Hi, we keep hearing the same thing from technical colleges and small design offices. They want an enclosed 3D printer that melts plastic filament and can stand in a room where people work. I'd like us to build one, about 50 a year. It goes on a bench under a shelf, so keep it within 550 mm wide, 520 deep and 920 high, everything included. Two people must be able to carry it, so under 40 kg. It has to print parts of 180 x 180 x 180 mm, weighing up to 2 kg, in layers down to 0.1 mm. Print moves run at 250 mm/s and vertical moves at 10 mm/s. Nozzle to 260 °C, print surface to 100 °C, 350 W rated, from a normal 230 V socket.

Filament is 1.75 mm on our usual spools: 150 mm across, 48 wide, 36 mm bore, 1 kg at most when full. The spool has to sit inside the housing and be changed without tools. People want to watch the print from the front and both sides. Fumes must be filtered before they reach the room. One press must cut motion and heat, and a power cut mustn't let the part drop. Mains parts stay behind covers that need a tool, and any metal you can touch is earthed.

Parts and bought-in work should stay under 1,500 euros per printer. We have our own small workshop with benches, lathe, mill and saws. Nearby there are firms for casting, moulding, welding, sheet metal, coating, plastic and metal printing and electronics assembly, and we buy motion and electrical parts from the usual catalogues. Tell me what you'd build and where it's weak.

# The design

## What the brief asks of the machine

I want 250 mm/s reached within 10 mm, so the acceleration is 0.25² / (2 x 0.01) = 3.1 m/s². The lift carries a 2 kg part plus a bed of about 2.7 kg: 4.7 x 9.8 = 46 N. It must hold that without current. Fifty printers a year is too few for tooling: even a 3,000 euro mould would add 60 euros to one piece over a year's build.

## Where everything sits

The print chamber is below. A deck lies over it at 480 to 490 mm, open in the middle, and a hood above holds the spool in front and the electrics behind.

| Choice | Taken | Alternative, and why it loses |
|---|---|---|
| Moving the print | Head moves in X and Y, bed only steps down | A bed that shuttles pulls 2 x 3.1 = 6 N sideways on a tall 2 kg part at each reversal |
| Spool | Above the chamber | Beside it: 496 + 48 + another 30 profile = 574 mm wide, over 550 |
| Electrics | Behind the spool | Under the floor: the gantry's looms would have to climb past the chamber, and the room behind the spool would stay empty |
| Frame | Slotted aluminium profile, 30 x 30 | Welded steel tube 30 x 30 x 2: 10.1 m weighs 18 kg against 9 kg, which could take the printer past 40 kg |
| X motor | Rides on the beam | Two fixed motors with crossed belts save 0.28 kg but need longer belts and more idlers; the force isn't needed |
| Lift | One rear column, one screw | A screw at each corner adds screws, bearings and synchronising for a 46 N load |

The frame is 430 mm square, with four posts and 19 identical 370 mm cross members. Its slots take the panels, hinges, catches and spool holder, so no welding jig is needed.

## A gantry hung from one plate

Both Y rails hang under the 10 mm deck, 326 mm apart. Their threads and dowel holes are made in one set-up, so the plate sets their spacing and direction. Rails on separate profiles would have to be aligned in each printer.

The 8 mm beam is 30 mm wide between its ends. With a 0.4 kg head in the middle, and ignoring the rail's stiffness, it sags 4 x 326³ / (48 x 70,000 x 1,280) = 0.03 mm.

A motor of 0.42 N m on a 20-tooth pulley (radius 6.37 mm) holds 66 N. Running, I count on four tenths of that, 26 N. The beam with its head weighs about 1.6 kg: 1.6 x 3.1 = 5 N, plus 5 N allowed for wipers and cable chains. X moves less mass with the same motor.

One Y motor turns an 8 mm cross shaft that drives a belt on each side, so an off-centre head hardly skews the beam. At working torque the shaft's long end twists by about 0.004 mm at the belt.

## A bed that stays up

A Tr8 x 2 screw gives 0.42 x 0.4 x 2π x 0.3 / 0.002 = 158 N against 46 N. Its lead slope is 2 / (π x 7) = 0.09, below ordinary thread friction of about 0.15, and an efficiency of 0.3 also means that it can't run back. A full motor step is 2 / 200 = 0.01 mm, so a 0.1 mm layer is ten steps.

The bed hangs forward from four carriages, spaced 60 mm in height. With the part's 20 N at the plate's front edge, 306 mm from the screw, and the bed's 26.5 N taken cautiously at the plate's middle, 181 mm from it, the moment is 10.9 N m. That is 10.9 / 0.06 / 2 = 91 N per carriage, which is rated 2.84 kN.

## Pushing filament and keeping it cold

A flat 0.14 N m motor drives a 10 mm knurled wheel through 20:60 gears. Its working torque of 0.16 N m pushes with 0.16 / 0.005 = 32 N.

The stainless heat break has a neck 4 mm long, 2.8 mm outside and 2 mm inside. With 205 °C across it, it leaks 16 x 3.0e-6 x 205 / 0.004 = 2.5 W into a finned sink with its own fan. I estimate the sink at 55 °C in a 45 °C chamber, still to be tested.

## Heat, power and the stop

Bed 200 W, nozzle 40 W, motors 50 W, lamp, fans and screen 15 W: 305 W from a 350 W, 24 V supply. Heated plate and glass hold about 960 J/K, so 20 to 100 °C takes at least 960 x 80 / 200 = 384 s.

The stop button opens the coil circuit of a relay that feeds motors and heaters. The screen stays on.

An exhaust fan draws chamber air through a carbon pad. The electrics have a closed tray with their own fan.

## How the pieces are made

| Pieces | Material | Process and what it asks |
|---|---|---|
| Posts, cross members | 6063-T6 | Sawn profile, tapped in its own core |
| Floor, hood, lower back | 5052-H32, 1.5 and 2 mm | Laser, deburr, weld on the earth studs and mask them, powder coat; flat, no bends |
| Tray, Y motor bracket | 5052-H32 | Laser, folded |
| Door, flap, side windows | Acrylic, 3 to 5 mm | Laser; room for growth |
| Deck, beam, column | 6061-T6 | Laser outline, rail holes milled in one set-up |
| Saddle, forks, bearing blocks | 6061-T6 | Milled |
| Feeder, head carrier, lever, brackets, small housings | PA12 | Nylon powder; precise bores are finished afterwards |
| Feed wheel; gears | 420 stainless; brass | Turned, hardened, ground; hobbed |
| Bumpers, collars, buffer posts | Acetal | From rod |

Nineteen different PA12 designs need no moulds. Rails, motors, belts, screw, bearings, fans, heaters, supply, screen, hinges and feet are bought.

## Cables that move

The gantry's looms leave the tray downward and pass through the deck. One drag chain on the right middle member reaches the beam, and a second behind the beam reaches the head. Both chains are slit, so finished looms go in with their plugs on. The bed's cable is tied into a duct on the column, and hangs below it as a loop.

## Building and servicing it

1. Lower frame, floor and feet.
2. The column with its bed, built on the bench and lowered in.
3. The deck with its complete gantry, lowered between the posts.
4. The four members just above the deck, the spool holder, the member over the flap, then the wired tray, which is lowered in from above.
5. Looms, top members, panels with their earth leads, flap and door.

The rear hood panel unscrews for the electrics. The X belt is tensioned by a jack screw. A spool goes in flat through the 104 mm opening under the flap, and thumb screws hold its collars.

## Check against the brief

| Target | Verdict |
|---|---|
| 550 x 520 x 920 mm | Met: 496 x 469 x 835 over handles, screen and inlet, without the mains plug. The plug counts too, so each printer needs an angled one that keeps within 520 - 469 = 51 mm; it isn't in the model yet |
| Under 40 kg | 28 kg estimated in the program; volumes and catalogue masses add up to about 32 kg. To be weighed |
| 180 x 180 x 180 mm | Met: 210 x 206 x 200 between stops |
| 250 and 10 mm/s | Force is enough. Melting 0.4 x 0.1 x 250 = 10 mm³/s isn't shown; that and print quality at speed to be tested, with a longer melt zone if it falls short |
| 2 kg part | Drive and carriages met; sag at the bed's front, and resuming after a spool change, to be tested |
| 0.1 mm layers | Step size met; finish to be tested |
| 260 and 100 °C | To be tested |
| 230 V, 350 W | 305 W of load on a 350 W supply; within 350 W at the socket only if the supply is over 305 / 350 = 87% efficient. Mains draw to be measured; if it's over, the bed's power must be capped |
| Spool inside, no tools | Met |
| View from three sides | Front met: clear door. Behind the tinted side windows the middle members hide 340 to 370 mm from a level eye, just below the nozzle, and the right one carries a drag chain. The buyer must say if that will do; if not, they must move |
| Filtered fumes | Fan and carbon fitted; effect to be tested. Carbon doesn't hold fine particles, so a particle filter must be added |
| One-press stop | Provided; to be tested |
| No drop in a power cut | Met by the screw's slope |
| Tool-only covers, earthing | Covers met. Earth leads fitted: paint would cut hood front, hood sides, lower back and floor off from the frame, so each of these five sheets has a welded stud and a lead to the profile beside it. All earth paths are to be tested, the rear panel's first, then the frame's anodised joints, which these five leads rely on. Missed at metal that sits on the acrylic door and flap: the aluminium knob must become plastic, and the heads of the catch and badge screws need plastic caps. The heated plate, the beam and the head's metal parts still need earth leads |
| 50 a year | No moulds or dies needed; the workshop's hours per printer are still to be worked out |
| 1,500 euros | Not costed; every part must be priced before release. Open-loop steppers, one lift screw, sawn profile and untooled plastics serve it |

Trade-offs I accept, and points still open:
- Steel rails on an aluminium column bow a little as the chamber warms, so the bed is probed after warm-up.
- The motors have no encoders, so a lost step goes unnoticed.
- Without a switch the head would run on when the door is opened. A reed switch beside the door lies in the coil circuit of the stop button's relay, and cuts motion and heat at the price of the running print. The controller then keeps the relay open until start is pressed.
- The flap's reed switch stops only the motors, because a 2 kg part outlasts a 1 kg spool. It lies in series with the run-out sensor, and the controller is set to halt at once, without parking the head, when that circuit opens. A run-out opens it too, and the hot nozzle then stands on the part and can mark it. So after ten minutes the controller lets the nozzle cool, keeps the bed hot, and heats the nozzle again when start is pressed. If the controller hangs, only the door and the stop button still cut the motion. That stays open: the flap's switch must also stop the drivers directly. The control software isn't in the model yet.
- If the lift is driven past its bottom stop, the floor yields 0.5 mm before the saddle lands on the foot block.
- Laser-cut edges are sharp, so every sheet edge that a hand can reach is deburred before coating, which adds bench time. The others are left as cut. The head carrier and belt clamps have thin slivers around the belt teeth. They must stand a pull of the motor's full 66 N, or be milled in aluminium instead.
- The plastic loom bracket also takes the belt's jack screw; that joint needs a test.

design.py (build123d, millimetres) builds the pieces and their assembly, and ends with product, the parts list, where each made piece names the folder of its shop programs. Its other words: bodies: what moves as one, the first standing still; joins: how the copies of a body hold; joints: a tree, each at 0 in the pose drawn; stops: copies that meet at the end of a range; couples: gears, screws, belts and cables; springs: their two ends; cables: drawn only; order: each copy with the way it comes from, and how far; show: about six seconds of the product at work; slings: cloth or cord fast to two bodies; carries: the load of its use; yearly: how many are made in a year; spec: the ratings, loads, sizes and flows of such a product; drives: what moves each axis; tools: tool points with their payload; unit: two parts of one bought reducer or screw. Part 1 of 5:

FILE: design.py
"""Enclosed filament printer: a frame of slotted profile, a gantry that hangs under a deck, and a bed that steps down."""
import math

from build123d import *


RIGHT, LEFT, BACK, FRONT, UP, DOWN = (1, 0, 0), (-1, 0, 0), (0, 1, 0), (0, -1, 0), (0, 0, 1), (0, 0, -1)
BOTH = (-1, 1)
CUT = Mode.SUBTRACT
LOW = (Align.CENTER, Align.CENTER, Align.MIN)

# ---------------------------------------------------------------- threads
PITCH = {3: 0.5, 4: 0.7, 5: 0.8, 6: 1, 8: 1.25, 12: 1.75}
CORE = {3: 2.5, 4: 3.3, 5: 4.2, 6: 5, 8: 6.8, 12: 10.2}  # tap drills
CLEAR = {3: 3.4, 4: 4.5, 5: 5.5, 6: 6.6, 8: 9, 12: 13}  # clearance holes
HEAD_ROOM = {3: 6, 4: 8}  # counterbores for ISO 4762
COUNTERSINK = {3: 6.72, 4: 8.96}  # heads of ISO 10642
PILOT = {2.2: 1.7, 2.9: 2.3}  # holes for thread-forming screws
PRESS, SEAT = 0.025, 0.01  # so much under size: dowel holes and hubs; bearing seats
JOURNAL, PRINT_PLAY = 0.006, 0.3  # so much over size: journals in bearings; printed holes
SLIP, BOND, RUN = 0.02, 0.03, 0.05  # so much over size, reamed or bored: what slips in, what is bonded in, a pivot

# ---------------------------------------------------------------- frame
WIDTH = 430  # across and deep
BAR = 30  # slotted profile 30 x 30, slot 8
HALF, MID, INNER = WIDTH / 2, (WIDTH - BAR) / 2, WIDTH / 2 - BAR  # the profiles' outer faces, middles and inner faces
BASE, TOP = 55, 830  # the posts' ends
SLOT, LIP, SLOT_ROOM, SLOT_WALL, SLOT_DEPTH = 8.2, 2.1, 16.5, 5.6, 9.2
BAR_ROUND, BAR_VOID, BAR_VOID_AT = 2, 3.8, 11.5  # hollow corners
Z_BOTTOM, Z_RAIL, Z_DECK_BAR, Z_SILL, Z_BROW, Z_TOP = 70, 355, 505, 535, 669, 815  # middles of the cross members
LEVELS_ACROSS = (Z_BOTTOM, Z_DECK_BAR, Z_SILL, Z_BROW, Z_TOP)
LEVELS_DEEP = (Z_BOTTOM, Z_RAIL, Z_DECK_BAR, Z_SILL, Z_TOP)
KEY_HOLE = 6  # for the key that tightens a member's end screw
POST_THREAD, MEMBER_THREAD = 12, 20  # depths of M8 in the profiles' cores
GUSSET, GUSSET_W, GUSSET_LEG, GUSSET_TOE, GUSSET_HOLE = 30, 22, 4, 6, 18
FOOT_AT, FOOT_D, FOOT_PLATE, FOOT_PLATE_T, FOOT_ROUND, FOOT_SCREW_AT = 172, 44, 73, 8, 15, 155
FOOT_PAD, FOOT_BASE, FOOT_HEX, FOOT_THREAD = 2, 9, 17, 55  # tops of pad, base and hexagon; length of the stem

# ---------------------------------------------------------------- panels and glazing
SHEET, SKIN, PANE, DOOR_T, FLAP_T, PANEL_ROUND = 2, 1.5, 3, 4, 5, 8  # SHEET for what carries parts, SKIN for plain covers
HOOD_LOW, WINDOW_HIGH, FASCIA_LOW = 520.5, 519.5, 655
SCREW_ROW = (-157, 0, 157)
HOOD_SCREWS = [(x, z) for x in SCREW_ROW for z in (Z_SILL, Z_TOP)] + [(s * MID, z) for s in BOTH for z in (579, 771)]
HOOD_PIN_HOLES = [(s * MID, 675) for s in BOTH]
WINDOW_SCREWS = [(x, z) for x in SCREW_ROW for z in (Z_BOTTOM, Z_DECK_BAR)] + [(s * MID, z) for s in BOTH for z in (116, 289, 461)]
FASCIA_SCREWS = [(x, Z_TOP) for x in (-171, 0, 171)] + [(s * MID, z) for s in BOTH for z in (693, 793)]
FASCIA_PIN_HOLE = (0, 667)
LID_SCREWS = [p for a in BOTH for b in BOTH for p in ((a * MID, b * 165), (a * SCREW_ROW[2], b * MID))]
HANDLE_L, HANDLE_H, HANDLE_OUT, HANDLE_FOOT, HANDLE_SCREW = 100, 20, 30, 5, 41
KNUCKLE = 4  # radius of the hinges' knuckles
DOOR_W, DOOR_LOW, DOOR_HIGH = 366, 87, 478
DOOR_HINGE = dict(span=46, length=48, leaf=4, hole_out=13.5, hole_along=14)
DOOR_AXIS_X, DOOR_HINGE_Z = -MID + DOOR_HINGE["hole_out"], (135, 430)
DOOR_HINGE_HOLES = [(DOOR_AXIS_X + DOOR_HINGE["hole_out"], z + s * DOOR_HINGE["hole_along"]) for z in DOOR_HINGE_Z for s in BOTH]
GRIP_AT, GRIP_L, GRIP_W, GRIP_OUT, GRIP_SCREW = (153, 283.5), 80, 12, 25, 32
DOOR_STRIKES = [(172, 133), (172, 433)]
CATCH_Y, CATCH_Z, CATCH_SCREW_Z = -206.5, (128, 147), 141.5
FLAP_LOW, FLAP_HIGH, FLAP_HINGE_X, FLAP_OPEN = 552, 653, 134, 145.2
FLAP_HINGE = dict(span=38, length=36, leaf=3, hole_out=13, hole_along=11.25)
FLAP_AXIS_Z = Z_BROW - FLAP_HINGE["hole_out"]
FLAP_HINGE_HOLES = [a * FLAP_HINGE_X + b * FLAP_HINGE["hole_along"] for a in BOTH for b in BOTH]
FLAP_STUDS, KNOB_AT = [(s * FLAP_HINGE_X, 558) for s in BOTH], (0, 564)
FLAP_CATCH_Y, FLAP_CATCH_SCREW, SILL_TOP = -HALF - SHEET + 10, 11, Z_SILL + BAR / 2  # the magnets meet the studs' tips
TONGUE = (SLOT - 0.4, 1.5)  # keeps a catch from turning in the slot
REED_D, REED_L, REED_AT, HOLDER_DEEP = 6, 25, (11, 8), 14  # the reed switches of door and flap: along the slot and out of it, from their holders' screws
DOOR_SWITCH, FLAP_SWITCH = (INNER, -MID, 380), (-80, -MID, SILL_TOP)  # the holders' screws, on the right post and on the sill
DOOR_MAGNET, FLAP_MAGNET = (INNER - REED_AT[1], DOOR_SWITCH[2] + REED_AT[0]), (FLAP_SWITCH[0] + REED_AT[0], SILL_TOP + REED_AT[1])
KNOB_D, KNOB_NECK, KNOB_L, KNOB_THREAD = 14, 8, 16, 7
BADGE_AT, BADGE_FLATS, BADGE_T, BADGE_CELL, BADGE_SCREW = (0, 617), 48, 4, 9, 18

# ---------------------------------------------------------------- controls
SCREEN_AT = (0, 743.5)
HOUSING_BASE, HOUSING_FRONT, HOUSING_WINDOW, HOUSING_LIP = (150, 107, 14), (142, 100, 30), (125, 80), 2.5
HOUSING_SCREWS = [(a * 71.5, b * 35) for a in BOTH for b in BOTH]
DISPLAY_BOARD, DISPLAY_GLASS = (134, 95, 1.6), (128, 83, 5)
DISPLAY_SCREWS = [(a * 60, b * 44.5) for a in BOTH for b in BOTH]
BUTTONS_AT, STOP_AT = [(119, 772.5), (119, 743)], (119, 714)
BUTTON_TRAVEL, STOP_TRAVEL = 1.5, 3

# ---------------------------------------------------------------- bought drive parts
MOTOR, MOTOR_HOLES, MOTOR_PILOT = 42.3, 31, 22  # NEMA 17 face
MOTOR_SCREWS = [(a * MOTOR_HOLES / 2, b * MOTOR_HOLES / 2) for a in BOTH for b in BOTH]
AXIS_MOTOR = dict(length=40, front=8, rear=9, shaft=24)
FEED_MOTOR = dict(length=20, front=5, rear=6, shaft=22)
BELT_PITCH, BELT_W, BELT_BACK, BELT_LAND = 2, 6, 0.376, 0.254  # GT2: back and land lie so far from the pitch line
BELT_TOOTH = [(0.216, 0.706), (0.481, 0.471), (0.68, 0)]  # half a GT2 tooth: along the belt, height over the land
PULLEY_TEETH, PULLEY_FLANGE, PULLEY_FACE, PULLEY_HUB, IDLER_W = 20, 16, 7, 7, 9.4
PULLEY_R = PULLEY_TEETH * BELT_PITCH / (2 * math.pi)
TURN_PER_MM = 360 / (PULLEY_TEETH * BELT_PITCH)
GUIDE_12 = dict(rail_w=12, rail_h=8, height=13, gap=3, width=27, length=34.7, along=15, across=20, thread=3.5)  # miniature rail 12
GUIDE_12_LONG = dict(GUIDE_12, length=45.4, along=20)
GUIDE_15 = dict(rail_w=15, rail_h=10, height=16, gap=4, width=32, length=42.1, along=20, across=25, thread=4)  # miniature rail 15
RAIL_SINK = 4.5
DATUM_D, DATUM_L, DATUM_PROUD = 3, 8, 2  # each rail is set against two dowels
BEARINGS = {623: (3, 10, 4, 5.2), 624: (4, 13, 5, 6.9), 625: (5, 16, 5, 8.5), 695: (5, 13, 4, 7.6)}  # bore, outside, width, inner ring
JOURNAL_R = {bore: (bore + JOURNAL) / 2 for bore in (3, 5)}
BUMPER_D, BUMPER = 10, 8  # end stops, across and long
SWITCH, SWITCH_HOLES = (26, 8, 7), (10, 20)  # flat home switch of X; holes from its sensing end
BARREL_L, BARREL_GAP, BARREL_HOLE, SENSOR_NUT = 45, 1.5, 8.5, 3  # M8 home switches of Y and Z, whose gap is set by two nuts
FITTING_D, FITTING_DEPTH, FITTING_GAP, TUBE_D, TUBE_PLAY = 7, 6.5, 0.15, 4, 0.4  # bonded collet cartridges for the filament's 4 x 2 guide tube

# ---------------------------------------------------------------- drag chains, moulded as one band with a film hinge at each link
CHAIN_PITCH, CHAIN_H, CHAIN_WALL, CHAIN_FILM, CHAIN_GAP, CHAIN_SLIT = 20, 15, 1.5, 1, 0.3, 2.5
CHAIN_BEND, CHAIN_HEADINGS = 40, (30, 70, 110, 150)  # the most that a hinge bends; the links in the loop
CHAIN_RISE = CHAIN_PITCH * sum(math.sin(math.radians(heading)) for heading in CHAIN_HEADINGS)
CHAIN_END, CHAIN_HOLES, CHAIN_TONGUE, LOOM_D = 26, (6, 19), 10, 3.5  # end bracket, its holes and its tongue for a cable tie; the looms
X_CHAIN = dict(width=16, lower=7, upper=3, screw=3, across=(0,), hung=False, abreast=2, layers=2)  # links in each run; the moving end stands on its seat, or is hung under it
Y_CHAIN = dict(width=36, lower=1, upper=5, screw=4, across=(-5, 5), hung=True, abreast=6, layers=1)

# ---------------------------------------------------------------- deck and Y axis
DECK_Z, DECK_T = 480, 10
DECK_OPENING = ((-138, 125), (-145, 88))
DECK_SCREWS = [p for a in BOTH for b in BOTH for p in ((a * 110, b * MID), (a * MID, b * 110))]
Y_RANGE = (-196, 10)
Y_RAIL_X, Y_RAIL_MID, Y_RAIL_L, Y_CARRIAGE = 163, -50, 310, 53
Y_RAIL_HOLES = [40 * (k - 3.5) for k in range(8)]
Y_DATUMS = [(a * (Y_RAIL_X - (GUIDE_15["rail_w"] + DATUM_D) / 2), Y_RAIL_MID + b * 120) for a in BOTH for b in BOTH]
Y_BUMPERS = [(s * (Y_RAIL_X + 13), Y_CARRIAGE + end + way * (GUIDE_15["length"] + BUMPER_D) / 2) for way, end in zip(BOTH, Y_RANGE) for s in BOTH]
BEAM_TOP = DECK_Z - GUIDE_15["height"]
Y_BELT_X, Y_BELT_Z = 140, BEAM_TOP + BELT_BACK + PULLEY_R  # the belts' lower runs lie on the beam
SHAFT_Y, SHAFT_D, SHAFT_BLOCK_X, IDLER_Y = 170, 8, 151, -194
SHAFT_DROP = DECK_Z - Y_BELT_Z
SHAFT_BLOCK, SHAFT_BLOCK_SCREW, SHAFT_BLOCK_BORE = (8, 28, 18), 10, 10.5
FORK, FORK_FRONT, FORK_EAR, FORK_SCREW = (16, 30, 16), -15, (29, 12, 4), (11.25, -10)
FORK_THROAT, FORK_ROUND, FORK_SLOT = -11.5, 3.5, 3
Y_MOTOR_FACE, Y_MOTOR_Y, Y_DRIVE_BELT_X, Y_DRIVE_SPAN = -118, 160, -99, 59
Y_MOTOR_RISE = math.sqrt(Y_DRIVE_SPAN ** 2 - (SHAFT_Y - Y_MOTOR_Y) ** 2)
Y_MOTOR_HEIGHT = Y_BELT_Z + Y_MOTOR_RISE - DECK_Z - DECK_T
BRACKET_T, BRACKET_W, BRACKET_FOOT, BRACKET_H, BRACKET_SLOT = 3, 46, 34, 63, 6
BRACKET_SLOT_Z = Y_MOTOR_HEIGHT - 2  # the motor drops in its slots to take the endless belt
BRACKET_SCREWS = [(-24, s * 13) for s in BOTH]
Y_SWITCH_AT = (-176, 122.5)  # the beam's left end comes under it
LAMP_Y, LAMP_Z, LAMP_D, LAMP_TUBE, LAMP_SPIGOT, LAMP_ENDS, LAMP_CLIPS = -197, 458, 25, (-75, 81), 11, (-92, 116), (-83, 89)
GROMMET_D, DECK_CABLE_HOLES = 20, {"bed": (70, 150), "z switch": (-60, 148), "lamp": (110, -166)}
LOOM_SLOT = (173, 160, 18, 40)
Y_CHAIN_AT = (MID - Y_CHAIN["across"][1], -20, Z_RAIL + BAR / 2)  # where its loop begins, on the right middle member

# ---------------------------------------------------------------- beam and X axis, from the middle of the rail's seat
BEAM_Y, BEAM_T, BEAM_W = 95, 8, 30
BEAM_Z = BEAM_TOP - BEAM_T
BEAM_ENDS, BEAM_END_Y = ((-190, -113), (116, 182)), (-57, 21.5)
NOZZLE_X, X_REACH = -70, 105
X_RANGE = (-X_REACH - NOZZLE_X, X_REACH - NOZZLE_X)
X_RAIL_L, X_RAIL_HOLES = 280, [25 * k for k in range(-5, 6)]
X_DATUMS = [(s * 112.5, (GUIDE_12["rail_w"] + DATUM_D) / 2) for s in BOTH]
X_MOTOR_X, X_MOTOR_DROP, X_BELT_DROP, X_IDLER_X = -168, 26, 19, 162
X_IDLER_SPACER = X_BELT_DROP - IDLER_W / 2
X_IDLER_SLOT, X_MOTOR_SINK, CARRIAGE_SINK, MOTOR_SPACER_D = 4, 3, 3.2, 7
IDLER_SPACER_D, JACK_DROP, NUT_CHANNEL = 22, 7, (9, 8.1, 3)  # the jack screw draws the spacer along the slot; the channel keeps the axle's nut from turning
X_BUMPERS = [(s * (X_REACH + (GUIDE_12_LONG["length"] + BUMPER_D) / 2), -11.5) for s in BOTH]
X_SWITCH_AT = (-117.5, -14.5)  # faces the carriage's steel flank
Y_CARRIAGE_SCREWS = [(s * Y_RAIL_X + a * GUIDE_15["across"] / 2, Y_CARRIAGE - BEAM_Y + b * GUIDE_15["along"] / 2) for s in BOTH for a in BOTH for b in BOTH]
BELT_CLAMP, BELT_CLAMP_Y, BELT_CLAMP_SCREW = (18, 24, 6), 9, 6
HANGER_X, HANGER_SCREW_Y, HANGER_W, HANGER_LEG = 85, 10, 10, (40.5, 47.5)
LOOM_BRACKET_SCREWS, LOOM_BRACKET_T, LOOM_BRACKET_FLOOR, JACK_BOSS = [(176, s * 12) for s in BOTH], 4, 5, 1
X_CHAIN_AT = (-160, 30.5, -68)  # where its loop begins, on the shelf behind the beam
SHELF_X, SHELF_W, SHELF_T = (-180, 150), 17, 4

# ---------------------------------------------------------------- head, from the nozzle's tip
NOZZLE_Y, NOZZLE_Z = 63, 370
HEAD_RAIL_Y, HEAD_TOP = BEAM_Y - NOZZLE_Y, BEAM_Z - GUIDE_12["height"] - NOZZLE_Z
HEAD_SCREWS = [(a * GUIDE_12_LONG["along"] / 2, HEAD_RAIL_Y + b * GUIDE_12_LONG["across"] / 2) for a in BOTH for b in BOTH]
BLOCK_X, BLOCK_W, BLOCK_Z, BREAK_LOW = (-6, 18), 16, (5.5, 16.5), 11.5
CARTRIDGE_X, CARTRIDGE_BORE, THERMISTOR_X, THERMISTOR_THREAD, BLOCK_MID = 10.5, 6.05, 4.3, 3.5, sum(BLOCK_Z) / 2
SINK_D, SINK_ROOT, SINK_Z, FILAMENT_BORE = 22, 9, (19, 37.5), 2
SINK_HEAD_D, SINK_HEAD_T, SINK_HEAD_Z = 20, 6, (40, 46)  # the sink's flat head lies on a ledge of the feeder, and is screwed to its wall
SINK_SCREWS, SINK_TOP = [(s * 6.5, sum(SINK_HEAD_Z) / 2) for s in BOTH], SINK_HEAD_Z[1]
BREAK_NECK, BREAK_THREAD, BREAK_PILOT, BREAK_TOP = 2.8, (20.5, 28), 4.8, 32.5  # its pilot is screwed tight against the floor of the sink's hole
BREAK_FUNNEL, SINK_FUNNEL = 3, 4  # these lead the filament in
FINS, FIN_PITCH, FIN_GAP, SINK_THREAD = 7, 2.5, 1.5, BREAK_THREAD[1] - SINK_Z[0] + 1.5
FEEDER_X, FEEDER_Y, FEEDER_Z, FEEDER_STEP = (-20, 30), (-10, 8), (38, 79), (-7, 75)
FEEDER_SCREWS = [(-16, 41), (26.5, 51), (7.5, 74)]
FEEDER_DOWELS, FEEDER_DOWEL_PROUD, FEEDER_DOWEL_HOLE = [(-16, 60), (26, 60)], 2, 7  # these fix the gears' centres
TUBE_BEND_Z, TUBE_BEND_R, TUBE_BEND, TUBE_GUIDE_T = 83, 45, 70, 7  # the guide tube leaves toward the left, under the spool
MODULE, PINION_TEETH, GEAR_TEETH, GEAR_Y, GEAR_HUB, BACKLASH = 0.5, 20, 60, (9, 13), 7, 0.05
WHEEL_AT, WHEEL_D, WHEEL_W, PINION_AT = (5.75, 54), 10, 6, (17.75, 38)
FRONT_BEARING_Y, REAR_BEARING_Y = -8.5, 4
PIVOT_AT, ROLLER_AT, LEVER_W, LEVER_OPEN = (-15, 47.5), (-6.65, 54), 10, 10  # the gap to the wheel is 0.9 at rest and 2.15 open: 1.75 filament lifts the lever off its stop
LEVER_ARM, LEVER_HEEL, TENSION_Z, ROLLER_ROOM = (-15, -9), (-4.5, -3.15), 67, (-7.25, 54.7)
LEVER_TAB, LEVER_TAB_T, LEVER_CHEEK = 18, 2.5, 1.2  # the thumb tab reaches out over the spring, between two cheeks
LEVER_FLOOR = PIVOT_AT[1] + Vector(LEVER_HEEL).rotate(Axis.Z, LEVER_OPEN).Y  # where the heel lands
LEVER_SPRING = dict(wire=0.7, outer=6, active_coils=5, free_length=12.5, fitted_length=10)
CARRIER_X, CARRIER_WALL, CARRIER_BACK, CARRIER_LOW, CARRIER_BLOCK_Z, LOOM_ARM_T = (-16, 39), (14, 19), 47, 17, 60, 3.5
BELT_SEAT_Y, BELT_Z = HEAD_RAIL_Y + PULLEY_R + BELT_BACK, BEAM_Z - X_BELT_DROP - NOZZLE_Z  # the back of the belt's rear run
BELT_LUG, BELT_JOINT_X, BELT_PLATE, BELT_PLATE_AT = ((-40, -16), 30, 54.5), -28, (23, 18, 3), (-28.5, 63.5)  # beside the carriage, where the belt's ends meet
BELT_PLATE_HOLES = [(s * 6.5, -3.5) for s in BOTH]
SHROUD_T, SINK_FAN_AT, PART_FAN_AT, PART_FAN_TILT = 4, (-27, 0, 28.5), (0, -26, 24.5), 35
PROBE_AT, PROBE_LUG, PROBE_TIP, PROBE_L = (35.5, -4), (19, 25), 1.5, 32
LOOM_ARM_SCREWS, HEAD_PLUG_AT, HEAD_PLUG, HEAD_PLUG_SCREW = [(0, 63.5), (33, 63.5)], (26.5, CARRIER_BACK + LOOM_ARM_T, 48), (20, 22, 10), 7
SMALL_FAN, LARGE_FAN = dict(side=30, depth=10, holes=24, hole=3.2, hub=16), dict(side=60, depth=25, holes=50, hole=4.3, hub=31)

# ---------------------------------------------------------------- column and Z axis
COLUMN_W, COLUMN_T, COLUMN_LOW, COLUMN_NOTCH = 95, 6, 57, (45, 403)
COLUMN_Y, COLUMN_EDGE_X = INNER - COLUMN_T, 43.5  # its front face; the row of holes beside each rail
Z_RANGE = (-192, 8)
Z_RAIL_X, Z_RAIL_Z = 33, (58, 388)
Z_RAIL_HOLES = [68 + 30 * k for k in range(11)]
Z_DATUMS = [(s * Z_RAIL_X + (GUIDE_12["rail_w"] + DATUM_D) / 2, z) for s in BOTH for z in (113, 353)]
Z_CARRIAGES = (295, 355)
SCREW_Y, SCREW_TOP, SCREW_LEAD = COLUMN_Y - GUIDE_12["height"], 390, 2
FOOT_BLOCK, FOOT_BLOCK_Z, FOOT_BLOCK_SCREW, FOOT_BLOCK_BORE, FOOT_BLOCK_SINK = (41, 24, 14), 70, 14, 12, 4.5
Z_MOTOR_FACE, Z_PLATE_T, Z_PLATE_W, Z_PLATE_SCREW, COUPLING_Z = 416, 8, 72, 29, 379
COLUMN_GUSSET_X = 35
Z_SWITCH_AT, Z_BUFFER_AT = [(s * 28.5, -7.5) for s in BOTH]  # in the motor's plate, over the saddle
SADDLE_Z, SADDLE_T, SADDLE_BOSS, NUT_SEAT, NUT_CIRCLE = (276.5, 368), 12, (37, 11), 12, 16
NUT_ROOM, NUT_BORE, NUT_THREAD, SADDLE_SINK, SADDLE_THREAD, SADDLE_DOWEL = 33, 10.5, 7.5, 5, 13.5, 10
NUT_SCREWS = [(a * NUT_CIRCLE / math.sqrt(8), b * NUT_CIRCLE / math.sqrt(8)) for a in BOTH for b in BOTH]
ARM_T, ARM_FRONT, ARM_TIP, ARM_HEEL, ARM_LOW, ARM_SCREWS_Z, ARM_DOWEL_Z = 8, -100, 12, 120, 279, (295, 337), 316
ARM_DOWEL, ARM_THREAD = 4.02, 7.5
BUFFER_AT, BUFFER_D, BUFFER_THREAD, BUFFER_L = (55, 132), 9, 9.5, ARM_LOW + Z_RANGE[0] - BASE
DUCT, DUCT_WALL, DUCT_Z, DUCT_SCREWS_Z = 12, 1.5, (204, 440), (230, 420)
BED_CABLE_D, DUCT_TIES_Z, DUCT_TIE_HOLE = 6, (212, 370), 5  # two ties hold the bed's cable to the duct's rear flange, through holes so far from its back
DUCT_CABLE = (DUCT_WALL + (BED_CABLE_D - DUCT) / 2, DUCT - BED_CABLE_D / 2)  # the cable's middle in the duct's section
DUCT_TIE_HOLES = [(-DUCT / 2, DUCT_TIE_HOLE, z - DUCT_Z[0]) for z in DUCT_TIES_Z]
GUARD_Z, GUARD_T, GUARD_W, GUARD_OUT, GUARD_L = 101, 6, 10, 21.5, 37
GUARD_TIE = (GUARD_OUT - GUARD_W / 2, GUARD_W - GUARD_L)

# ---------------------------------------------------------------- bed
BED_Z, BED_W, BED_Y, BED_T = 345, 260, (-148, 150), 6
BED_SCREWS = [(s * (COLUMN_W + ARM_T) / 2, y) for s in BOTH for y in (-80, 20, 100)]
PLATE, PLATE_T, PLATE_Y, PLATE_Z, GLASS_T, CLIP_X = 250, 4, -15, 355, 3, 88
LEVELLERS = [(0, -120), (-105, 95), (105, 95)]
BED_SPRING = dict(wire=1.1, outer=10.6, active_coils=2.5, free_length=12, fitted_length=8)
SPRING_SEAT = (11, BED_SPRING["fitted_length"] - (PLATE_Z - BED_Z - BED_T))  # across and deep
MAT = (200, 190, 1.5)
BED_CABLE_X, BED_CLIP_AT, BED_CLIP_GRIP = -80, (-71, 132), 0.2  # the clip closes so much under the cable's size

# ---------------------------------------------------------------- spool bay
SPOOL_Y, SPOOL_Z, SPOOL_X, SPOOL_D, SPOOL_BORE = -76, 609, (74, 122), 150, 36
SPINDLE_D, SPINDLE_END, SPINDLE_THREAD, SPOOL_BRACKET_T = 20, 56, 16, 6
SPINDLE_L = INNER - SPOOL_BRACKET_T - SPINDLE_END
SPOOL_BRACKET_SCREWS = [(-22, Z_SILL - SPOOL_Z), (22, Z_SILL - SPOOL_Z), (0, Z_DECK_BAR - SPOOL_Z)]
COLLAR_D, COLLAR_L, COLLAR_SPIGOT, COLLAR_BORE, COLLAR_SCREW_Z = 44, 14, 8, SPINDLE_D + 0.3, 9.5
POST_AT, POST_H, POST_FLANGE, SENSOR_X, SENSOR_L, FILAMENT_Z, OUTLET_X = (0, -172), 92, 6, -31, 28, 86, -60
POST_SCREWS, SENSOR_SCREWS = [(s * 18, 0) for s in BOTH], [(s * 9, -6) for s in BOTH]
EYE_X, EYE_Z, EYE_D, EYE_SCREW = sum(SPOOL_X) / 2, (1, 14), 13, 21  # in the spool's plane, behind the sill, from the sill's slot
INLET_BEND_R, INLET_SLOPE, INLET_LOW = 32, 60, 501  # the guide tube from the eye to the sensor

# ---------------------------------------------------------------- electrics, in a closed tray at the top rear
TRAY_Y, TRAY_Z, TRAY_DEEP, TRAY_HIGH, TRAY_WING = 70, 625, 143, 203, (6, 173)
TRAY_SCREWS_Z, TRAY_GROMMET, EARTH_STUD = (670, 770), (-35, 760), (75, 105)
SUPPLY_AT, SUPPLY, SUPPLY_SCREWS = (-72, 135), (215, 115, 30), [(a * 75, b * 25) for a in BOTH for b in BOTH]
BOARD_AT, BOARD, BOARD_LIFT = (72, 735), (160, 110, 1.6), 8
BOARD_SCREWS = [(a * 75, b * 50) for a in (-1, 0, 1) for b in BOTH]
SOCKETS = {"supply": (58, -46), "bed": (26, -43), "head power": (-18.5, -43), "head signals": (-48, -43), "x motor": (-62, -25), "y motor": (-42, -25), "z motor": (-22, -25),
           "x switch": (24, 4), "y switch": (38, 4), "z switch": (52, 4), "run-out": (66, 4), "lamp": (24, 26), "exhaust fan": (38, 26), "tray fan": (52, 26), "stop": (66, 26),
           "start": (16, 46), "light": (30, 46), "display": (48, 46)}  # on the board
GUIDE_AT, GUIDE, GUIDE_SCREWS = (65, 172), (58, 25, 72), [(s * 18, -18) for s in BOTH]
INLET_AT, NETWORK_AT, BACK_STUD, TRAY_FAN_AT, EXHAUST_AT = (-140, 690), (-20, 700), (-140, 745), (110, 745), (100, 587)  # seen from behind
INLET_SCREW, NETWORK_SCREW, LUG_T, LUG_L, LUG_RING = 20, 14, 0.8, 15, {4: 8, 6: 11}
FILTER_T, FILTER_BARS, FILTER_PAD = 18, (3, 5), (5, 16)  # from the fan's face
FRAME_EARTH, LID_STUD = (70, MID, Z_TOP - BAR / 2), (-10, 150, TOP)  # under the rear top member, and under the lid
SHEET_EARTHS = {"Floor": 60, "Lower back": 200, "Hood front": 730, "Hood side": 700}  # heights of the painted sheets' earth studs; on the floor, so far forward
VENTS = [(-100 + 10 * k, 765) for k in range(12)]


# ================================================================ features that many pieces share
def aim(point, way, along=None):
    """A place at the point, whose z axis points the given way."""
    return Location(Plane(origin=point, x_dir=along, z_dir=way))


def about(size, middle=0):
    return middle - size / 2, middle + size / 2


def block(x, y, z, mode=Mode.ADD):
    """A box from its spans along x, y and z."""
    with Locations((min(x), min(y), min(z))):
        Box(abs(x[1] - x[0]), abs(y[1] - y[0]), abs(z[1] - z[0]), align=Align.MIN, mode=mode)


def rounds(points, way, d, length, mode=Mode.ADD):
    """Round bosses that start at the points and run the given way."""
    with Locations(*[aim(p, way) for p in points]):
        Cylinder(d / 2, length, align=LOW, mode=mode)


def holes(points, way, d, depth):
    rounds(points, way, d, depth, CUT)


def tapped(points, way, d, depth):
    """Blind threads, drilled three pitches deeper."""
    holes(points, way, d, depth)
    holes(points, way, CORE[d], depth + 3 * PITCH[d])


def countersunk(points, way, d, depth):
    """Clearance holes with a seat for the head of ISO 10642."""
    holes(points, way, CLEAR[d], depth)
    with Locations(*[aim(p, way) for p in points]):
        Cone(COUNTERSINK[d] / 2, d / 2, (COUNTERSINK[d] - d) / 2, align=LOW, mode=CUT)


def insert_holes(points, way, depth=7):
    """For heat-set inserts M3 x 4, with room for the screws' tips."""
    holes(points, way, 4, 4)
    holes(points, way, 3.2, depth)


def fitting_hole(point, way, depth):
    """For a collet cartridge, with the filament's way beyond it."""
    holes([point], way, FITTING_D + FITTING_GAP, FITTING_DEPTH)
    holes([point], way, FILAMENT_BORE + 0.2, depth)


def circles(points, d):
    """Holes in a sketch."""
    with Locations(*points):
        Circle(d / 2, mode=CUT)


def rectangle(x, y, r=0, mode=Mode.ADD):
    """A rectangle in a sketch, from its spans."""
    with Locations((sum(x) / 2, sum(y) / 2)):
        if r:
            RectangleRounded(x[1] - x[0], y[1] - y[0], r, mode=mode)
        else:
            Rectangle(x[1] - x[0], y[1] - y[0], mode=mode)


def corners(sketch, *points):
    """The sketch's vertices that lie nearest to the points."""
    return [min(sketch.vertices(), key=lambda v: math.hypot(v.X - x, v.Y - y)) for x, y in points]


def at_z(points, z):
    return [(x, y, z) for x, y in points]


def at_y(points, y):
    return [(x, y, z) for x, z in points]


def shifted(points, by):
    return [(x + by[0], y + by[1]) for x, y in points]


def fan_screws(fan):
    return [(a * fan["holes"] / 2, b * fan["holes"] / 2) for a in BOTH for b in BOTH]


def turned(*outline):
    """The half section of a turned piece, as (radius, z) points."""
    with BuildSketch(Plane.XZ) as section:
        Polygon(*outline, align=None)
    return section.sketch


def upright(low):
    """The sketch plane of an upright panel: its y counts from the floor, and the panel's origin is its lower edge."""
    return Plane(origin=(0, -low, 0))


# ================================================================ frame
def profile_section():
    """Slotted profile 30 x 30, slot 8, with a core that taps to M8."""
    face, floor_w = BAR / 2, SLOT_ROOM / 2 - (SLOT_DEPTH - SLOT_WALL)
    half_slot = [(face, SLOT / 2), (face - LIP, SLOT / 2), (face - LIP, SLOT_ROOM / 2), (face - SLOT_WALL, SLOT_ROOM / 2), (face - SLOT_DEPTH, floor_w)]
    with BuildSketch() as section:
        RectangleRounded(BAR, BAR, BAR_ROUND)
        with PolarLocations(0, 4):
            Polygon(*half_slot, *[(x, -y) for x, y in half_slot[::-1]], align=None, mode=CUT)
        with GridLocations(2 * BAR_VOID_AT, 2 * BAR_VOID_AT, 2, 2):
            Rectangle(BAR_VOID, BAR_VOID, mode=CUT)
        Circle(CORE[8] / 2, mode=CUT)
    return section.sketch


def make_post():
    with BuildPart() as post:
        extrude(profile_section(), TOP - BASE)
        holes([(-BAR / 2, 0, z - BASE) for z in LEVELS_ACROSS], RIGHT, KEY_HOLE, BAR)
        holes([(0, -BAR / 2, z - BASE) for z in LEVELS_DEEP], BACK, KEY_HOLE, BAR)
        holes([(0, 0, 0)], UP, 8, POST_THREAD)  # M8 for the foot plate
    return post.part


def make_cross_member():
    with BuildPart() as member:
        extrude(profile_section(), INNER, both=True)
        holes([(0, 0, -INNER)], UP, 8, MEMBER_THREAD)  # M8 for the end screws, whose heads slide in the posts
        holes([(0, 0, INNER)], DOWN, 8, MEMBER_THREAD)
    return member.part


def foot_screws(a, b):
    """The two M6 screws of the corner that lies toward (a, b)."""
    return [(a * FOOT_SCREW_AT, b * MID), (a * MID, b * FOOT_SCREW_AT)]


def make_floor():
    with BuildPart() as floor:
        with BuildSketch():
            RectangleRounded(WIDTH, WIDTH, FOOT_ROUND)
            for a in BOTH:
                for b in BOTH:
                    circles([(a * MID, b * MID)], CLEAR[8])
                    circles(foot_screws(a, b), CLEAR[6])
                    circles([(a * FOOT_AT, b * FOOT_AT)], CLEAR[12])
            circles([BUFFER_AT], CLEAR[4])
        extrude(amount=SHEET)
    return floor.part


def make_foot_plate():
    out, to_foot = HALF - FOOT_AT, (-FOOT_AT, -FOOT_AT)
    with BuildPart() as plate:
        with BuildSketch() as plan:
            rectangle((out - FOOT_PLATE, out), (out - FOOT_PLATE, out))
            fillet(corners(plan, (out, out)), FOOT_ROUND)
            fillet(corners(plan, (out - FOOT_PLATE, out), (out, out - FOOT_PLATE), (out - FOOT_PLATE, out - FOOT_PLATE)), 2)
            Circle(6, mode=CUT)  # M12 for the levelling foot
            circles(shifted([(MID, MID)], to_foot), CLEAR[8])
            circles(shifted(foot_screws(1, 1), to_foot), CLEAR[6])
        extrude(amount=FOOT_PLATE_T)
    return plate.part


# ================================================================ hood, windows, door and flap
def make_hood_side():
    with BuildPart() as side:
        with BuildSketch(upright(HOOD_LOW)):
            rectangle(about(WIDTH), (HOOD_LOW, TOP), PANEL_ROUND)
            circles(HOOD_SCREWS, CLEAR[6])
            circles(HOOD_PIN_HOLES, 3)
        extrude(amount=SKIN)
    return side.part


def make_hood_back():  # the service panel
    with BuildPart() as back:
        with BuildSketch(upright(HOOD_LOW)):
            rectangle(about(WIDTH), (HOOD_LOW, TOP), PANEL_ROUND)
            circles(HOOD_SCREWS, CLEAR[6])
            rectangle(about(27.5, INLET_AT[0]), about(47.5, INLET_AT[1]), 2, CUT)  # IEC 60320 C14 inlet with switch
            circles(shifted([(s * INLET_SCREW, 0) for s in BOTH], INLET_AT), CLEAR[3])
            rectangle(about(17, NETWORK_AT[0]), about(15, NETWORK_AT[1]), 1, CUT)  # RJ45
            circles(shifted([(s * NETWORK_SCREW, 0) for s in BOTH], NETWORK_AT), CLEAR[3])
            circles([BACK_STUD], CLEAR[4])
            with Locations(*VENTS):
                SlotOverall(50, 4, rotation=90, mode=CUT)
            for middle in (TRAY_FAN_AT, EXHAUST_AT):  # grilles, too narrow for a finger
                circles(shifted(fan_screws(LARGE_FAN), middle), CLEAR[4])
                for k, length in enumerate((26, 42, 52, 56, 56, 52, 42, 26)):
                    with Locations((middle[0] + 6.5 * (k - 3.5), middle[1])):
                        SlotOverall(length, 4, rotation=90, mode=CUT)
        extrude(amount=SKIN)
    return back.part


def make_hood_front():
    with BuildPart() as front:
        with BuildSketch(upright(FASCIA_LOW)) as face:
            rectangle(about(WIDTH), (FASCIA_LOW, TOP))
            fillet(corners(face, (-HALF, TOP), (HALF, TOP)), PANEL_ROUND)
            fillet(corners(face, (-HALF, FASCIA_LOW), (HALF, FASCIA_LOW)), 1)
            circles(FASCIA_SCREWS, CLEAR[6])
            circles([FASCIA_PIN_HOLE] + [(x, Z_BROW) for x in FLAP_HINGE_HOLES], CLEAR[4])
            circles([SCREEN_AT], GROMMET_D)  # grommet behind the screen
            circles(shifted(HOUSING_SCREWS, SCREEN_AT), CLEAR[3])
            circles(BUTTONS_AT, 12.2)
            circles([STOP_AT], 16.2)
        extrude(amount=SHEET)
    return front.part


def make_hood_top():
    with BuildPart() as lid:
        with BuildSketch():
            RectangleRounded(WIDTH, WIDTH, PANEL_ROUND)
            circles(LID_SCREWS, CLEAR[6])
        extrude(amount=SKIN)
    return lid.part


def make_lower_back():
    with BuildPart() as back:
        with BuildSketch(upright(BASE)):
            rectangle(about(WIDTH), (BASE, WINDOW_HIGH), PANEL_ROUND)
            circles(WINDOW_SCREWS, CLEAR[6])
        extrude(amount=SKIN)
    return back.part


def make_side_window():
    with BuildPart() as window:
        with BuildSketch(upright(BASE)):
            rectangle(about(WIDTH), (BASE, WINDOW_HIGH), PANEL_ROUND)
            circles(WINDOW_SCREWS + [(s * HANDLE_SCREW, Z_DECK_BAR) for s in BOTH], 7)  # with room for the acrylic to grow
        extrude(amount=PANE)
    return window.part


def make_door():
    with BuildPart() as door:
        with BuildSketch(upright(DOOR_LOW)):
            rectangle(about(DOOR_W), (DOOR_LOW, DOOR_HIGH), 2)
            circles(DOOR_HINGE_HOLES, CLEAR[4])
            circles(DOOR_STRIKES, CLEAR[6])
            circles(shifted([(0, s * GRIP_SCREW) for s in BOTH], GRIP_AT), CLEAR[3])
        extrude(amount=DOOR_T)
    return door.part


def make_door_handle():
    with BuildPart() as handle:
        with BuildSketch(Plane.YZ) as bow:
            rectangle(about(GRIP_L), (0, GRIP_OUT))
            rectangle(about(48), (0, 15), mode=CUT)  # room for the fingers
            fillet(corners(bow, *[(s * GRIP_L / 2, GRIP_OUT) for s in BOTH]), 13)
            fillet(corners(bow, *[(s * 24, 15) for s in BOTH]), 7)
        extrude(amount=GRIP_W / 2, both=True)
        fillet([e for e in handle.edges() if abs(e.center().X) > GRIP_W / 2 - 0.1 and e.center().Z > 0.1], 2)
        holes([(0, s * GRIP_SCREW, 0) for s in BOTH], UP, PILOT[2.9], 11)
    return handle.part


def make_catch_block():
    """On the right post; from the post's inner face, the middle of its slot and the screw's height."""
    magnet = (DOOR_STRIKES[0][0] - INNER, CATCH_Y + MID, DOOR_STRIKES[0][1] - CATCH_SCREW_Z)
    with BuildPart() as catch:
        block((-18, 0), (CATCH_Y + MID, 10), [z - CATCH_SCREW_Z for z in CATCH_Z])
        chamfer(catch.edges().filter_by(Axis.Y).group_by(Axis.X)[0], 1)
        block((0, TONGUE[1]), about(TONGUE[0]), (CATCH_Z[0] - CATCH_SCREW_Z, -5))
        holes([(0, 0, 0)], LEFT, CLEAR[4], 6)
        holes([(-6, 0, 0)], LEFT, 7.5, 12)
        holes([magnet], BACK, 6 + PRINT_PLAY, 3)
    return catch.part


def make_flap_catch():
    """On the sill; the origin is its screw, in the middle of the slot."""
    front, high = FLAP_CATCH_Y + MID, FLAP_STUDS[0][1] - SILL_TOP
    with BuildPart() as catch:
        block((-5.5, FLAP_CATCH_SCREW), (front, -front), (0, 4))
        block(about(12, FLAP_CATCH_SCREW), (front, -front), (0, high + 5))
        block(about(12, FLAP_CATCH_SCREW), about(TONGUE[0]), (-TONGUE[1], 0))
        holes([(0, 0, 0)], UP, CLEAR[4], 4)
        holes([(FLAP_CATCH_SCREW, front, high)], BACK, 6 + PRINT_PLAY, 3)
    return catch.part


def make_switch_holder():
    """For a reed switch, on a post or on the sill; the origin is its screw, in the middle of the slot."""
    x, z = REED_AT
    with BuildPart() as holder:
        block((-5.5, x), about(HOLDER_DEEP), (0, 4))
        block(about(12, x), about(HOLDER_DEEP), (0, z + 5))
        block(about(12, x), about(TONGUE[0]), (-TONGUE[1], 0))
        holes([(0, 0, 0)], UP, CLEAR[4], 4)
        holes([(x, -HOLDER_DEEP / 2, z)], BACK, REED_D + PRINT_PLAY, HOLDER_DEEP)
    return holder.part


def make_flap():
    with BuildPart() as flap:
        with BuildSketch(upright(FLAP_LOW)):
            rectangle(about(DOOR_W), (FLAP_LOW, FLAP_HIGH), 2)
            circles([KNOB_AT] + [(x, FLAP_AXIS_Z - FLAP_HINGE["hole_out"]) for x in FLAP_HINGE_HOLES], CLEAR[4])
            circles(FLAP_STUDS, 6.2)
            circles(shifted([(s * BADGE_SCREW, 0) for s in BOTH], BADGE_AT), 3.6)
        extrude(amount=FLAP_T)
    return flap.part


def make_flap_knob():
    with BuildPart() as knob:
        rounds([(0, 0, 0)], UP, KNOB_NECK, KNOB_L - KNOB_D / 2)
        with Locations((0, 0, KNOB_L - KNOB_D / 2)):
            Sphere(KNOB_D / 2)
        tapped([(0, 0, 0)], UP, 4, KNOB_THREAD)
    return knob.part


def make_badge():
    cells = [(BADGE_CELL * (i + j / 2), BADGE_CELL * j * math.sqrt(3) / 2) for i in range(-2, 3) for j in range(-2, 3) if abs(i + j) <= 2]
    with BuildPart() as badge:
        with BuildSketch():
            RegularPolygon(BADGE_FLATS / 2, 6, major_radius=False, rotation=30)
        extrude(amount=BADGE_T)
        with BuildSketch(Plane.XY.offset(BADGE_T)):  # honeycomb; two cells stay full for the screws
            with Locations(*[c for c in cells if abs(c[0]) < BADGE_SCREW]):
                RegularPolygon(BADGE_CELL / 2 - 1, 6, major_radius=False, rotation=30)
        extrude(amount=-2, mode=CUT)
        countersunk([(s * BADGE_SCREW, 0, BADGE_T) for s in BOTH], DOWN, 3, BADGE_T)
    return badge.part


def make_screen_housing():
    inside = HOUSING_FRONT[2] - HOUSING_LIP
    with BuildPart() as housing:
        with BuildSketch():
            RectangleRounded(*HOUSING_BASE[:2], 5)
        extrude(amount=HOUSING_BASE[2])
        fillet(housing.edges().group_by(Axis.Z)[-1], 2)
        with BuildSketch():
            RectangleRounded(*HOUSING_FRONT[:2], 1)
        extrude(amount=HOUSING_FRONT[2])
        block(about(DISPLAY_BOARD[0] + 2), about(DISPLAY_BOARD[1] + 1), (0, inside), CUT)
        with BuildSketch():
            RectangleRounded(*HOUSING_WINDOW, 2)
        extrude(amount=HOUSING_FRONT[2], mode=CUT)
        for x, y in DISPLAY_SCREWS:  # pads for the display
            block(about(7, x), (math.copysign(DISPLAY_GLASS[1] / 2 + 0.5, y), math.copysign(HOUSING_FRONT[1] / 2 - 1, y)), (inside - DISPLAY_GLASS[2], inside))
        holes(at_z(DISPLAY_SCREWS, inside - DISPLAY_GLASS[2]), UP, PILOT[2.2], 6)
        holes(at_z(HOUSING_SCREWS, 0), UP, PILOT[2.9], 9)
        block((29, 55), (DISPLAY_BOARD[1] / 2, HOUSING_BASE[1] / 2), (18, 21), CUT)  # card slot
    return housing.part


# ================================================================ deck and Y axis
Y_RAIL_SCREWS = [(s * Y_RAIL_X, Y_RAIL_MID + y) for s in BOTH for y in Y_RAIL_HOLES]
FORK_SCREWS = [(a * Y_BELT_X + b * FORK_SCREW[0], IDLER_Y + FORK_SCREW[1]) for a in BOTH for b in BOTH]
SHAFT_BLOCK_SCREWS = [(a * (SHAFT_BLOCK_X + SHAFT_BLOCK[0] / 2), SHAFT_Y + b * SHAFT_BLOCK_SCREW) for a in BOTH for b in BOTH]
DECK_THREADS = {3: Y_RAIL_SCREWS + FORK_SCREWS + SHAFT_BLOCK_SCREWS,
                4: Y_BUMPERS + shifted(BRACKET_SCREWS, (Y_MOTOR_FACE, Y_MOTOR_Y)) + shifted(POST_SCREWS, POST_AT) + [(x, LAMP_Y) for x in LAMP_CLIPS],
                6: [(s * COLUMN_GUSSET_X, INNER + GUSSET_HOLE) for s in BOTH]}

def make_deck():
    with BuildPart() as deck:
        with BuildSketch() as plan:
            Rectangle(WIDTH, WIDTH)
            with GridLocations(2 * MID, 2 * MID, 2, 2):
                Rectangle(BAR + 2, BAR + 2, mode=CUT)  # notches for the posts
            fillet(plan.vertices(), 1.5)
            rectangle(*DECK_OPENING, 8, CUT)
            rectangle((-35, 35), (115, 150), 10, CUT)  # lets the Z motor's heat out
            rectangle(about(10, Y_DRIVE_BELT_X), about(28, SHAFT_Y - 3), 3, CUT)
            with Locations(LOOM_SLOT[:2]):
                SlotOverall(LOOM_SLOT[3], LOOM_SLOT[2], rotation=90, mode=CUT)
            with Locations(*[(s * Y_BELT_X, BEAM_Y + BELT_CLAMP_Y) for s in BOTH]):
                SlotCenterToCenter(2 * BELT_CLAMP_SCREW, 10, mode=CUT)  # reach the belt clamps' screws
            circles(DECK_CABLE_HOLES.values(), GROMMET_D)
            circles([Y_SWITCH_AT], BARREL_HOLE)
            circles(DECK_SCREWS, CLEAR[6])
            circles(Y_DATUMS, DATUM_D - PRESS)  # reamed
            for d, points in DECK_THREADS.items():
                circles(points, d)
        extrude(amount=DECK_T)
    return deck.part


FORK_EARS = [(s * FORK_SCREW[0], FORK_SCREW[1]) for s in BOTH]


def fork_outline(ears):
    """The fork seen from above, with or without the ears that it is screwed on by."""
    with BuildSketch() as outline:
        rectangle(about(FORK[0]), (FORK_FRONT, FORK_FRONT + FORK[1]))
        if ears:
            rectangle(about(FORK_EAR[0]), (FORK_FRONT, FORK_FRONT + FORK_EAR[1]))
            fillet(corners(outline, *[(s * FORK[0] / 2, FORK_FRONT + FORK_EAR[1]) for s in BOTH]), FORK_ROUND)
        rectangle(about(IDLER_W + 0.1), (FORK_THROAT, FORK[1]), FORK_ROUND, CUT)
    return outline.sketch


def make_idler_fork():
    """Hangs under the deck; the origin lies over the idler's axle."""
    with BuildPart() as fork:
        extrude(fork_outline(False), FORK[2], dir=DOWN)
        with BuildSketch():
            add(fork_outline(True))
            with Locations(*FORK_EARS):
                SlotCenterToCenter(FORK_SLOT, CLEAR[3], rotation=90, mode=CUT)  # these set the belt's tension
        extrude(amount=-FORK_EAR[2])
        holes([(-FORK[0] / 2, 0, -SHAFT_DROP)], RIGHT, 5 - PRESS, FORK[0])  # reamed for the axle pin
    return fork.part


SHAFT_BLOCK_Y = (SHAFT_DROP - SHAFT_BLOCK[2], SHAFT_DROP)
SHAFT_BLOCK_HOLES = [(s * SHAFT_BLOCK_SCREW, SHAFT_DROP, -SHAFT_BLOCK[0] / 2) for s in BOTH]


def make_shaft_block():
    """The origin is the mouth of the bearing's seat, which opens toward +z."""
    _, outside, width, _ = BEARINGS[695]
    with BuildPart() as part:
        block(about(SHAFT_BLOCK[1]), SHAFT_BLOCK_Y, (-SHAFT_BLOCK[0], 0))
        holes([(0, 0, 0)], DOWN, outside - SEAT, width)  # N7 for a 695 bearing
        holes([(0, 0, 0)], DOWN, SHAFT_BLOCK_BORE, SHAFT_BLOCK[0])
        chamfer(part.edges().filter_by(GeomType.CIRCLE).group_by(Axis.Z)[-1], 0.3)
        holes(SHAFT_BLOCK_HOLES, FRONT, CLEAR[3], SHAFT_BLOCK[2])
    return part.part


SHAFT_HALF = [(SHAFT_D / 2 - 0.01, SHAFT_BLOCK_X - 2), (3.5, SHAFT_BLOCK_X - 1.5), (3.5, SHAFT_BLOCK_X), (JOURNAL_R[5], SHAFT_BLOCK_X),
              (JOURNAL_R[5], SHAFT_BLOCK_X + 4.5), (2, SHAFT_BLOCK_X + 5), (0, SHAFT_BLOCK_X + 5)]  # shoulder and journal for a 695 bearing


def make_cross_shaft():
    with BuildPart() as shaft:
        revolve(turned(*[(r, -z) for r, z in SHAFT_HALF[::-1]], *SHAFT_HALF), Axis.Z)
    return shaft.part


def make_y_motor_bracket():
    """Stands on the deck; the motor's face is at x = 0."""
    with BuildPart() as bracket:
        with BuildSketch(Plane.XZ) as side:
            Polygon((-BRACKET_FOOT, 0), (BRACKET_T, 0), (BRACKET_T, BRACKET_H), (0, BRACKET_H), (0, BRACKET_T), (-BRACKET_FOOT, BRACKET_T), align=None)
            fillet(corners(side, (BRACKET_T, 0)), 2 * BRACKET_T)
            fillet(corners(side, (0, BRACKET_T)), BRACKET_T)
        extrude(amount=BRACKET_W / 2, both=True)
        with BuildSketch(Plane.YZ):  # NEMA 17 face, in slots that set the belt's tension
            with Locations((0, BRACKET_SLOT_Z)):
                SlotCenterToCenter(BRACKET_SLOT, MOTOR_PILOT + 1, rotation=90)
                with Locations(*MOTOR_SCREWS):
                    SlotCenterToCenter(BRACKET_SLOT, CLEAR[3], rotation=90)
        extrude(amount=BRACKET_T, mode=CUT)
        holes(at_z(BRACKET_SCREWS, 0), UP, CLEAR[4], BRACKET_T)
    return bracket.part


def make_lamp_clip():
    """Hangs under the deck; the lamp's spigot snaps in from below."""
    drop = DECK_Z - LAMP_Z
    with BuildPart() as clip:
        with BuildSketch(Plane.YZ):
            rectangle(about(18), (8 - drop, 0))
            rectangle(about(7), (-drop, 0))
            with Locations((0, -drop)):
                Circle(LAMP_SPIGOT / 2 + 1.5)
                Circle(LAMP_SPIGOT / 2, mode=CUT)
                Polygon((-5.1, -1), (-5.1, -3), (-6.5, -8), (6.5, -8), (5.1, -3), (5.1, -1), align=None, mode=CUT)  # mouth with its lead-in
        extrude(amount=6, both=True)
        holes([(0, 0, 0)], DOWN, CLEAR[4], 6)
        holes([(0, 0, -6)], DOWN, 7.5, drop - 6)
    return clip.part


def make_bumper():
    with BuildPart() as bumper:
        Cylinder(BUMPER_D / 2, BUMPER, align=LOW)
        holes([(0, 0, 0)], UP, CLEAR[4], BUMPER)
    return bumper.part


# ================================================================ beam and X axis
X_MOTOR_SCREWS = shifted(MOTOR_SCREWS, (X_MOTOR_X, 0))
BELT_CLAMP_SCREWS = [(a * Y_BELT_X + b * BELT_CLAMP_SCREW, BELT_CLAMP_Y) for a in BOTH for b in BOTH]
HANGER_SCREWS = [(s * HANGER_X, HANGER_SCREW_Y) for s in BOTH]
X_SWITCH_SCREWS = [(X_SWITCH_AT[0], X_SWITCH_AT[1] - back) for back in SWITCH_HOLES]
BEAM_THREADS = [(x, 0) for x in X_RAIL_HOLES] + X_SWITCH_SCREWS + BELT_CLAMP_SCREWS + HANGER_SCREWS + LOOM_BRACKET_SCREWS


def make_beam():
    with BuildPart() as beam:
        with BuildSketch() as plan:
            rectangle((BEAM_ENDS[0][0], BEAM_ENDS[1][1]), about(BEAM_W))
            for end in BEAM_ENDS:
                rectangle(end, BEAM_END_Y)
            fillet(plan.vertices(), 3)
            with Locations((X_IDLER_X, 0)):
                SlotCenterToCenter(X_IDLER_SLOT, CLEAR[5], mode=CUT)  # sets the belt's tension
            circles(X_MOTOR_SCREWS + Y_CARRIAGE_SCREWS, CLEAR[3])
            circles(BEAM_THREADS, 3)  # M3
            circles(X_BUMPERS, 4)  # M4
            circles(X_DATUMS, DATUM_D - PRESS)  # reamed
        extrude(amount=BEAM_T)
        with BuildSketch(Plane.XY.offset(BEAM_T)):
            with Locations((X_IDLER_X, 0)):
                SlotCenterToCenter(*NUT_CHANNEL[:2])
        extrude(amount=-NUT_CHANNEL[2], mode=CUT)
        holes(at_z(X_MOTOR_SCREWS, BEAM_T), DOWN, HEAD_ROOM[3], X_MOTOR_SINK)
        holes(at_z(Y_CARRIAGE_SCREWS, 0), UP, HEAD_ROOM[3], CARRIAGE_SINK)
    return beam.part


def make_motor_spacer():
    with BuildPart() as spacer:
        Cylinder(MOTOR_SPACER_D / 2, X_MOTOR_DROP, align=LOW)
        holes([(0, 0, 0)], UP, CLEAR[3], X_MOTOR_DROP)
    return spacer.part


IDLER_SPACER = [(2.55, X_IDLER_SPACER), (3.75, X_IDLER_SPACER), (3.75, X_IDLER_SPACER - 1), (IDLER_SPACER_D / 2, X_IDLER_SPACER - 1), (IDLER_SPACER_D / 2, 0), (2.55, 0)]


def make_idler_spacer():  # its step bears on the inner ring only
    with BuildPart() as spacer:
        revolve(turned(*IDLER_SPACER), Axis.Z)
        holes([(0, 0, JACK_DROP)], RIGHT, 3, IDLER_SPACER_D)  # M3 for the jack screw
    return spacer.part


def belt_grip(length):
    """The room that a GT2 belt takes in a toothed channel; x runs along the belt, y from its back toward its teeth."""
    land, tip = BELT_BACK + BELT_LAND - 0.1, BELT_BACK + BELT_LAND + BELT_TOOTH[0][1] + 0.2  # the ribs squeeze it, and its teeth have room
    reach = math.ceil(length / 2 / BELT_PITCH)
    ribs = [(k * BELT_PITCH + u, h) for k in range(-reach, reach + 1) for u, h in ((-0.6, tip), (-0.27, land), (0.27, land), (0.6, tip))]
    with BuildSketch() as room:
        Polygon((ribs[0][0], 0), (ribs[-1][0], 0), *ribs[::-1], align=None)
    return room.sketch


def make_belt_clamp():  # holds both ends of a Y belt on the beam
    with BuildPart() as clamp:
        Box(*BELT_CLAMP, align=LOW)
        fillet(clamp.edges().filter_by(Axis.Z), 2)
        extrude(Plane.YZ * belt_grip(BELT_CLAMP[1]), BELT_W / 2 + 0.2, both=True, mode=CUT)
        holes([(s * BELT_CLAMP_SCREW, 0, 0) for s in BOTH], UP, CLEAR[3], BELT_CLAMP[2])
    return clamp.part


def chain_end(chain, moving):
    """The seat of a chain's end bracket: x points away from the links, z into the bracket."""
    if not moving:
        return aim((-chain["lower"] * CHAIN_PITCH, 0, 0), UP, LEFT)
    return aim((-chain["upper"] * CHAIN_PITCH, 0, CHAIN_RISE + CHAIN_H * chain["hung"]), DOWN if chain["hung"] else UP, LEFT)


def chain_screws(chain, z=CHAIN_WALL):
    """The holes of an end bracket."""
    return [(along, across, z) for along in CHAIN_HOLES for across in chain["across"]]


X_CHAIN_PLACE, Y_CHAIN_PLACE = aim(X_CHAIN_AT, UP, LEFT), aim(Y_CHAIN_AT, UP, FRONT)  # on the beam; on the frame
SHELF_THREADS = [tuple((X_CHAIN_PLACE * chain_end(X_CHAIN, False) * Pos(p)).position)[:2] for p in chain_screws(X_CHAIN)]
SHELF_SCREWS = [(s * HANGER_X, sum(HANGER_LEG) / 2) for s in BOTH]


def make_chain_shelf():  # the X chain's lower run lies on it
    with BuildPart() as shelf:
        with BuildSketch() as plan:
            rectangle(SHELF_X, about(SHELF_W, X_CHAIN_AT[1]))
            for x, _ in SHELF_SCREWS:
                rectangle(about(HANGER_W + 2, x), (X_CHAIN_AT[1], HANGER_LEG[1] + 2))
            fillet(plan.vertices(), 2)
            circles(SHELF_SCREWS, CLEAR[3])
            circles(SHELF_THREADS, 3)  # M3
        extrude(amount=SHELF_T)
    return shelf.part


def make_loom_hanger():
    """Reaches over the X chain and carries its shelf; the origin is on the beam's top, in line with the screw."""
    edge, low = BEAM_W / 2, X_CHAIN_AT[2] - BEAM_T
    with BuildPart() as hanger:
        with BuildSketch(Plane.YZ) as side:
            rectangle((HANGER_SCREW_Y - 5, HANGER_LEG[1]), (0, 4))
            rectangle((edge, HANGER_LEG[1]), (0, 8))
            rectangle(HANGER_LEG, (low, 0))
            fillet(corners(side, (HANGER_LEG[0], 0)), 2)
            fillet(corners(side, (HANGER_LEG[1], 8)), 6)
            rectangle((edge, edge + 6), (-10, 0))
            rectangle((edge, edge + 4.5), (-8.2, -1), mode=CUT)  # with the beam's edge it makes an eye for the cables of X motor and switch
        extrude(amount=HANGER_W / 2, both=True)
        holes([(0, HANGER_SCREW_Y, 0)], UP, CLEAR[3], 4)
        holes([(0, sum(HANGER_LEG) / 2, low)], UP, PILOT[2.9], 11)
    return hanger.part
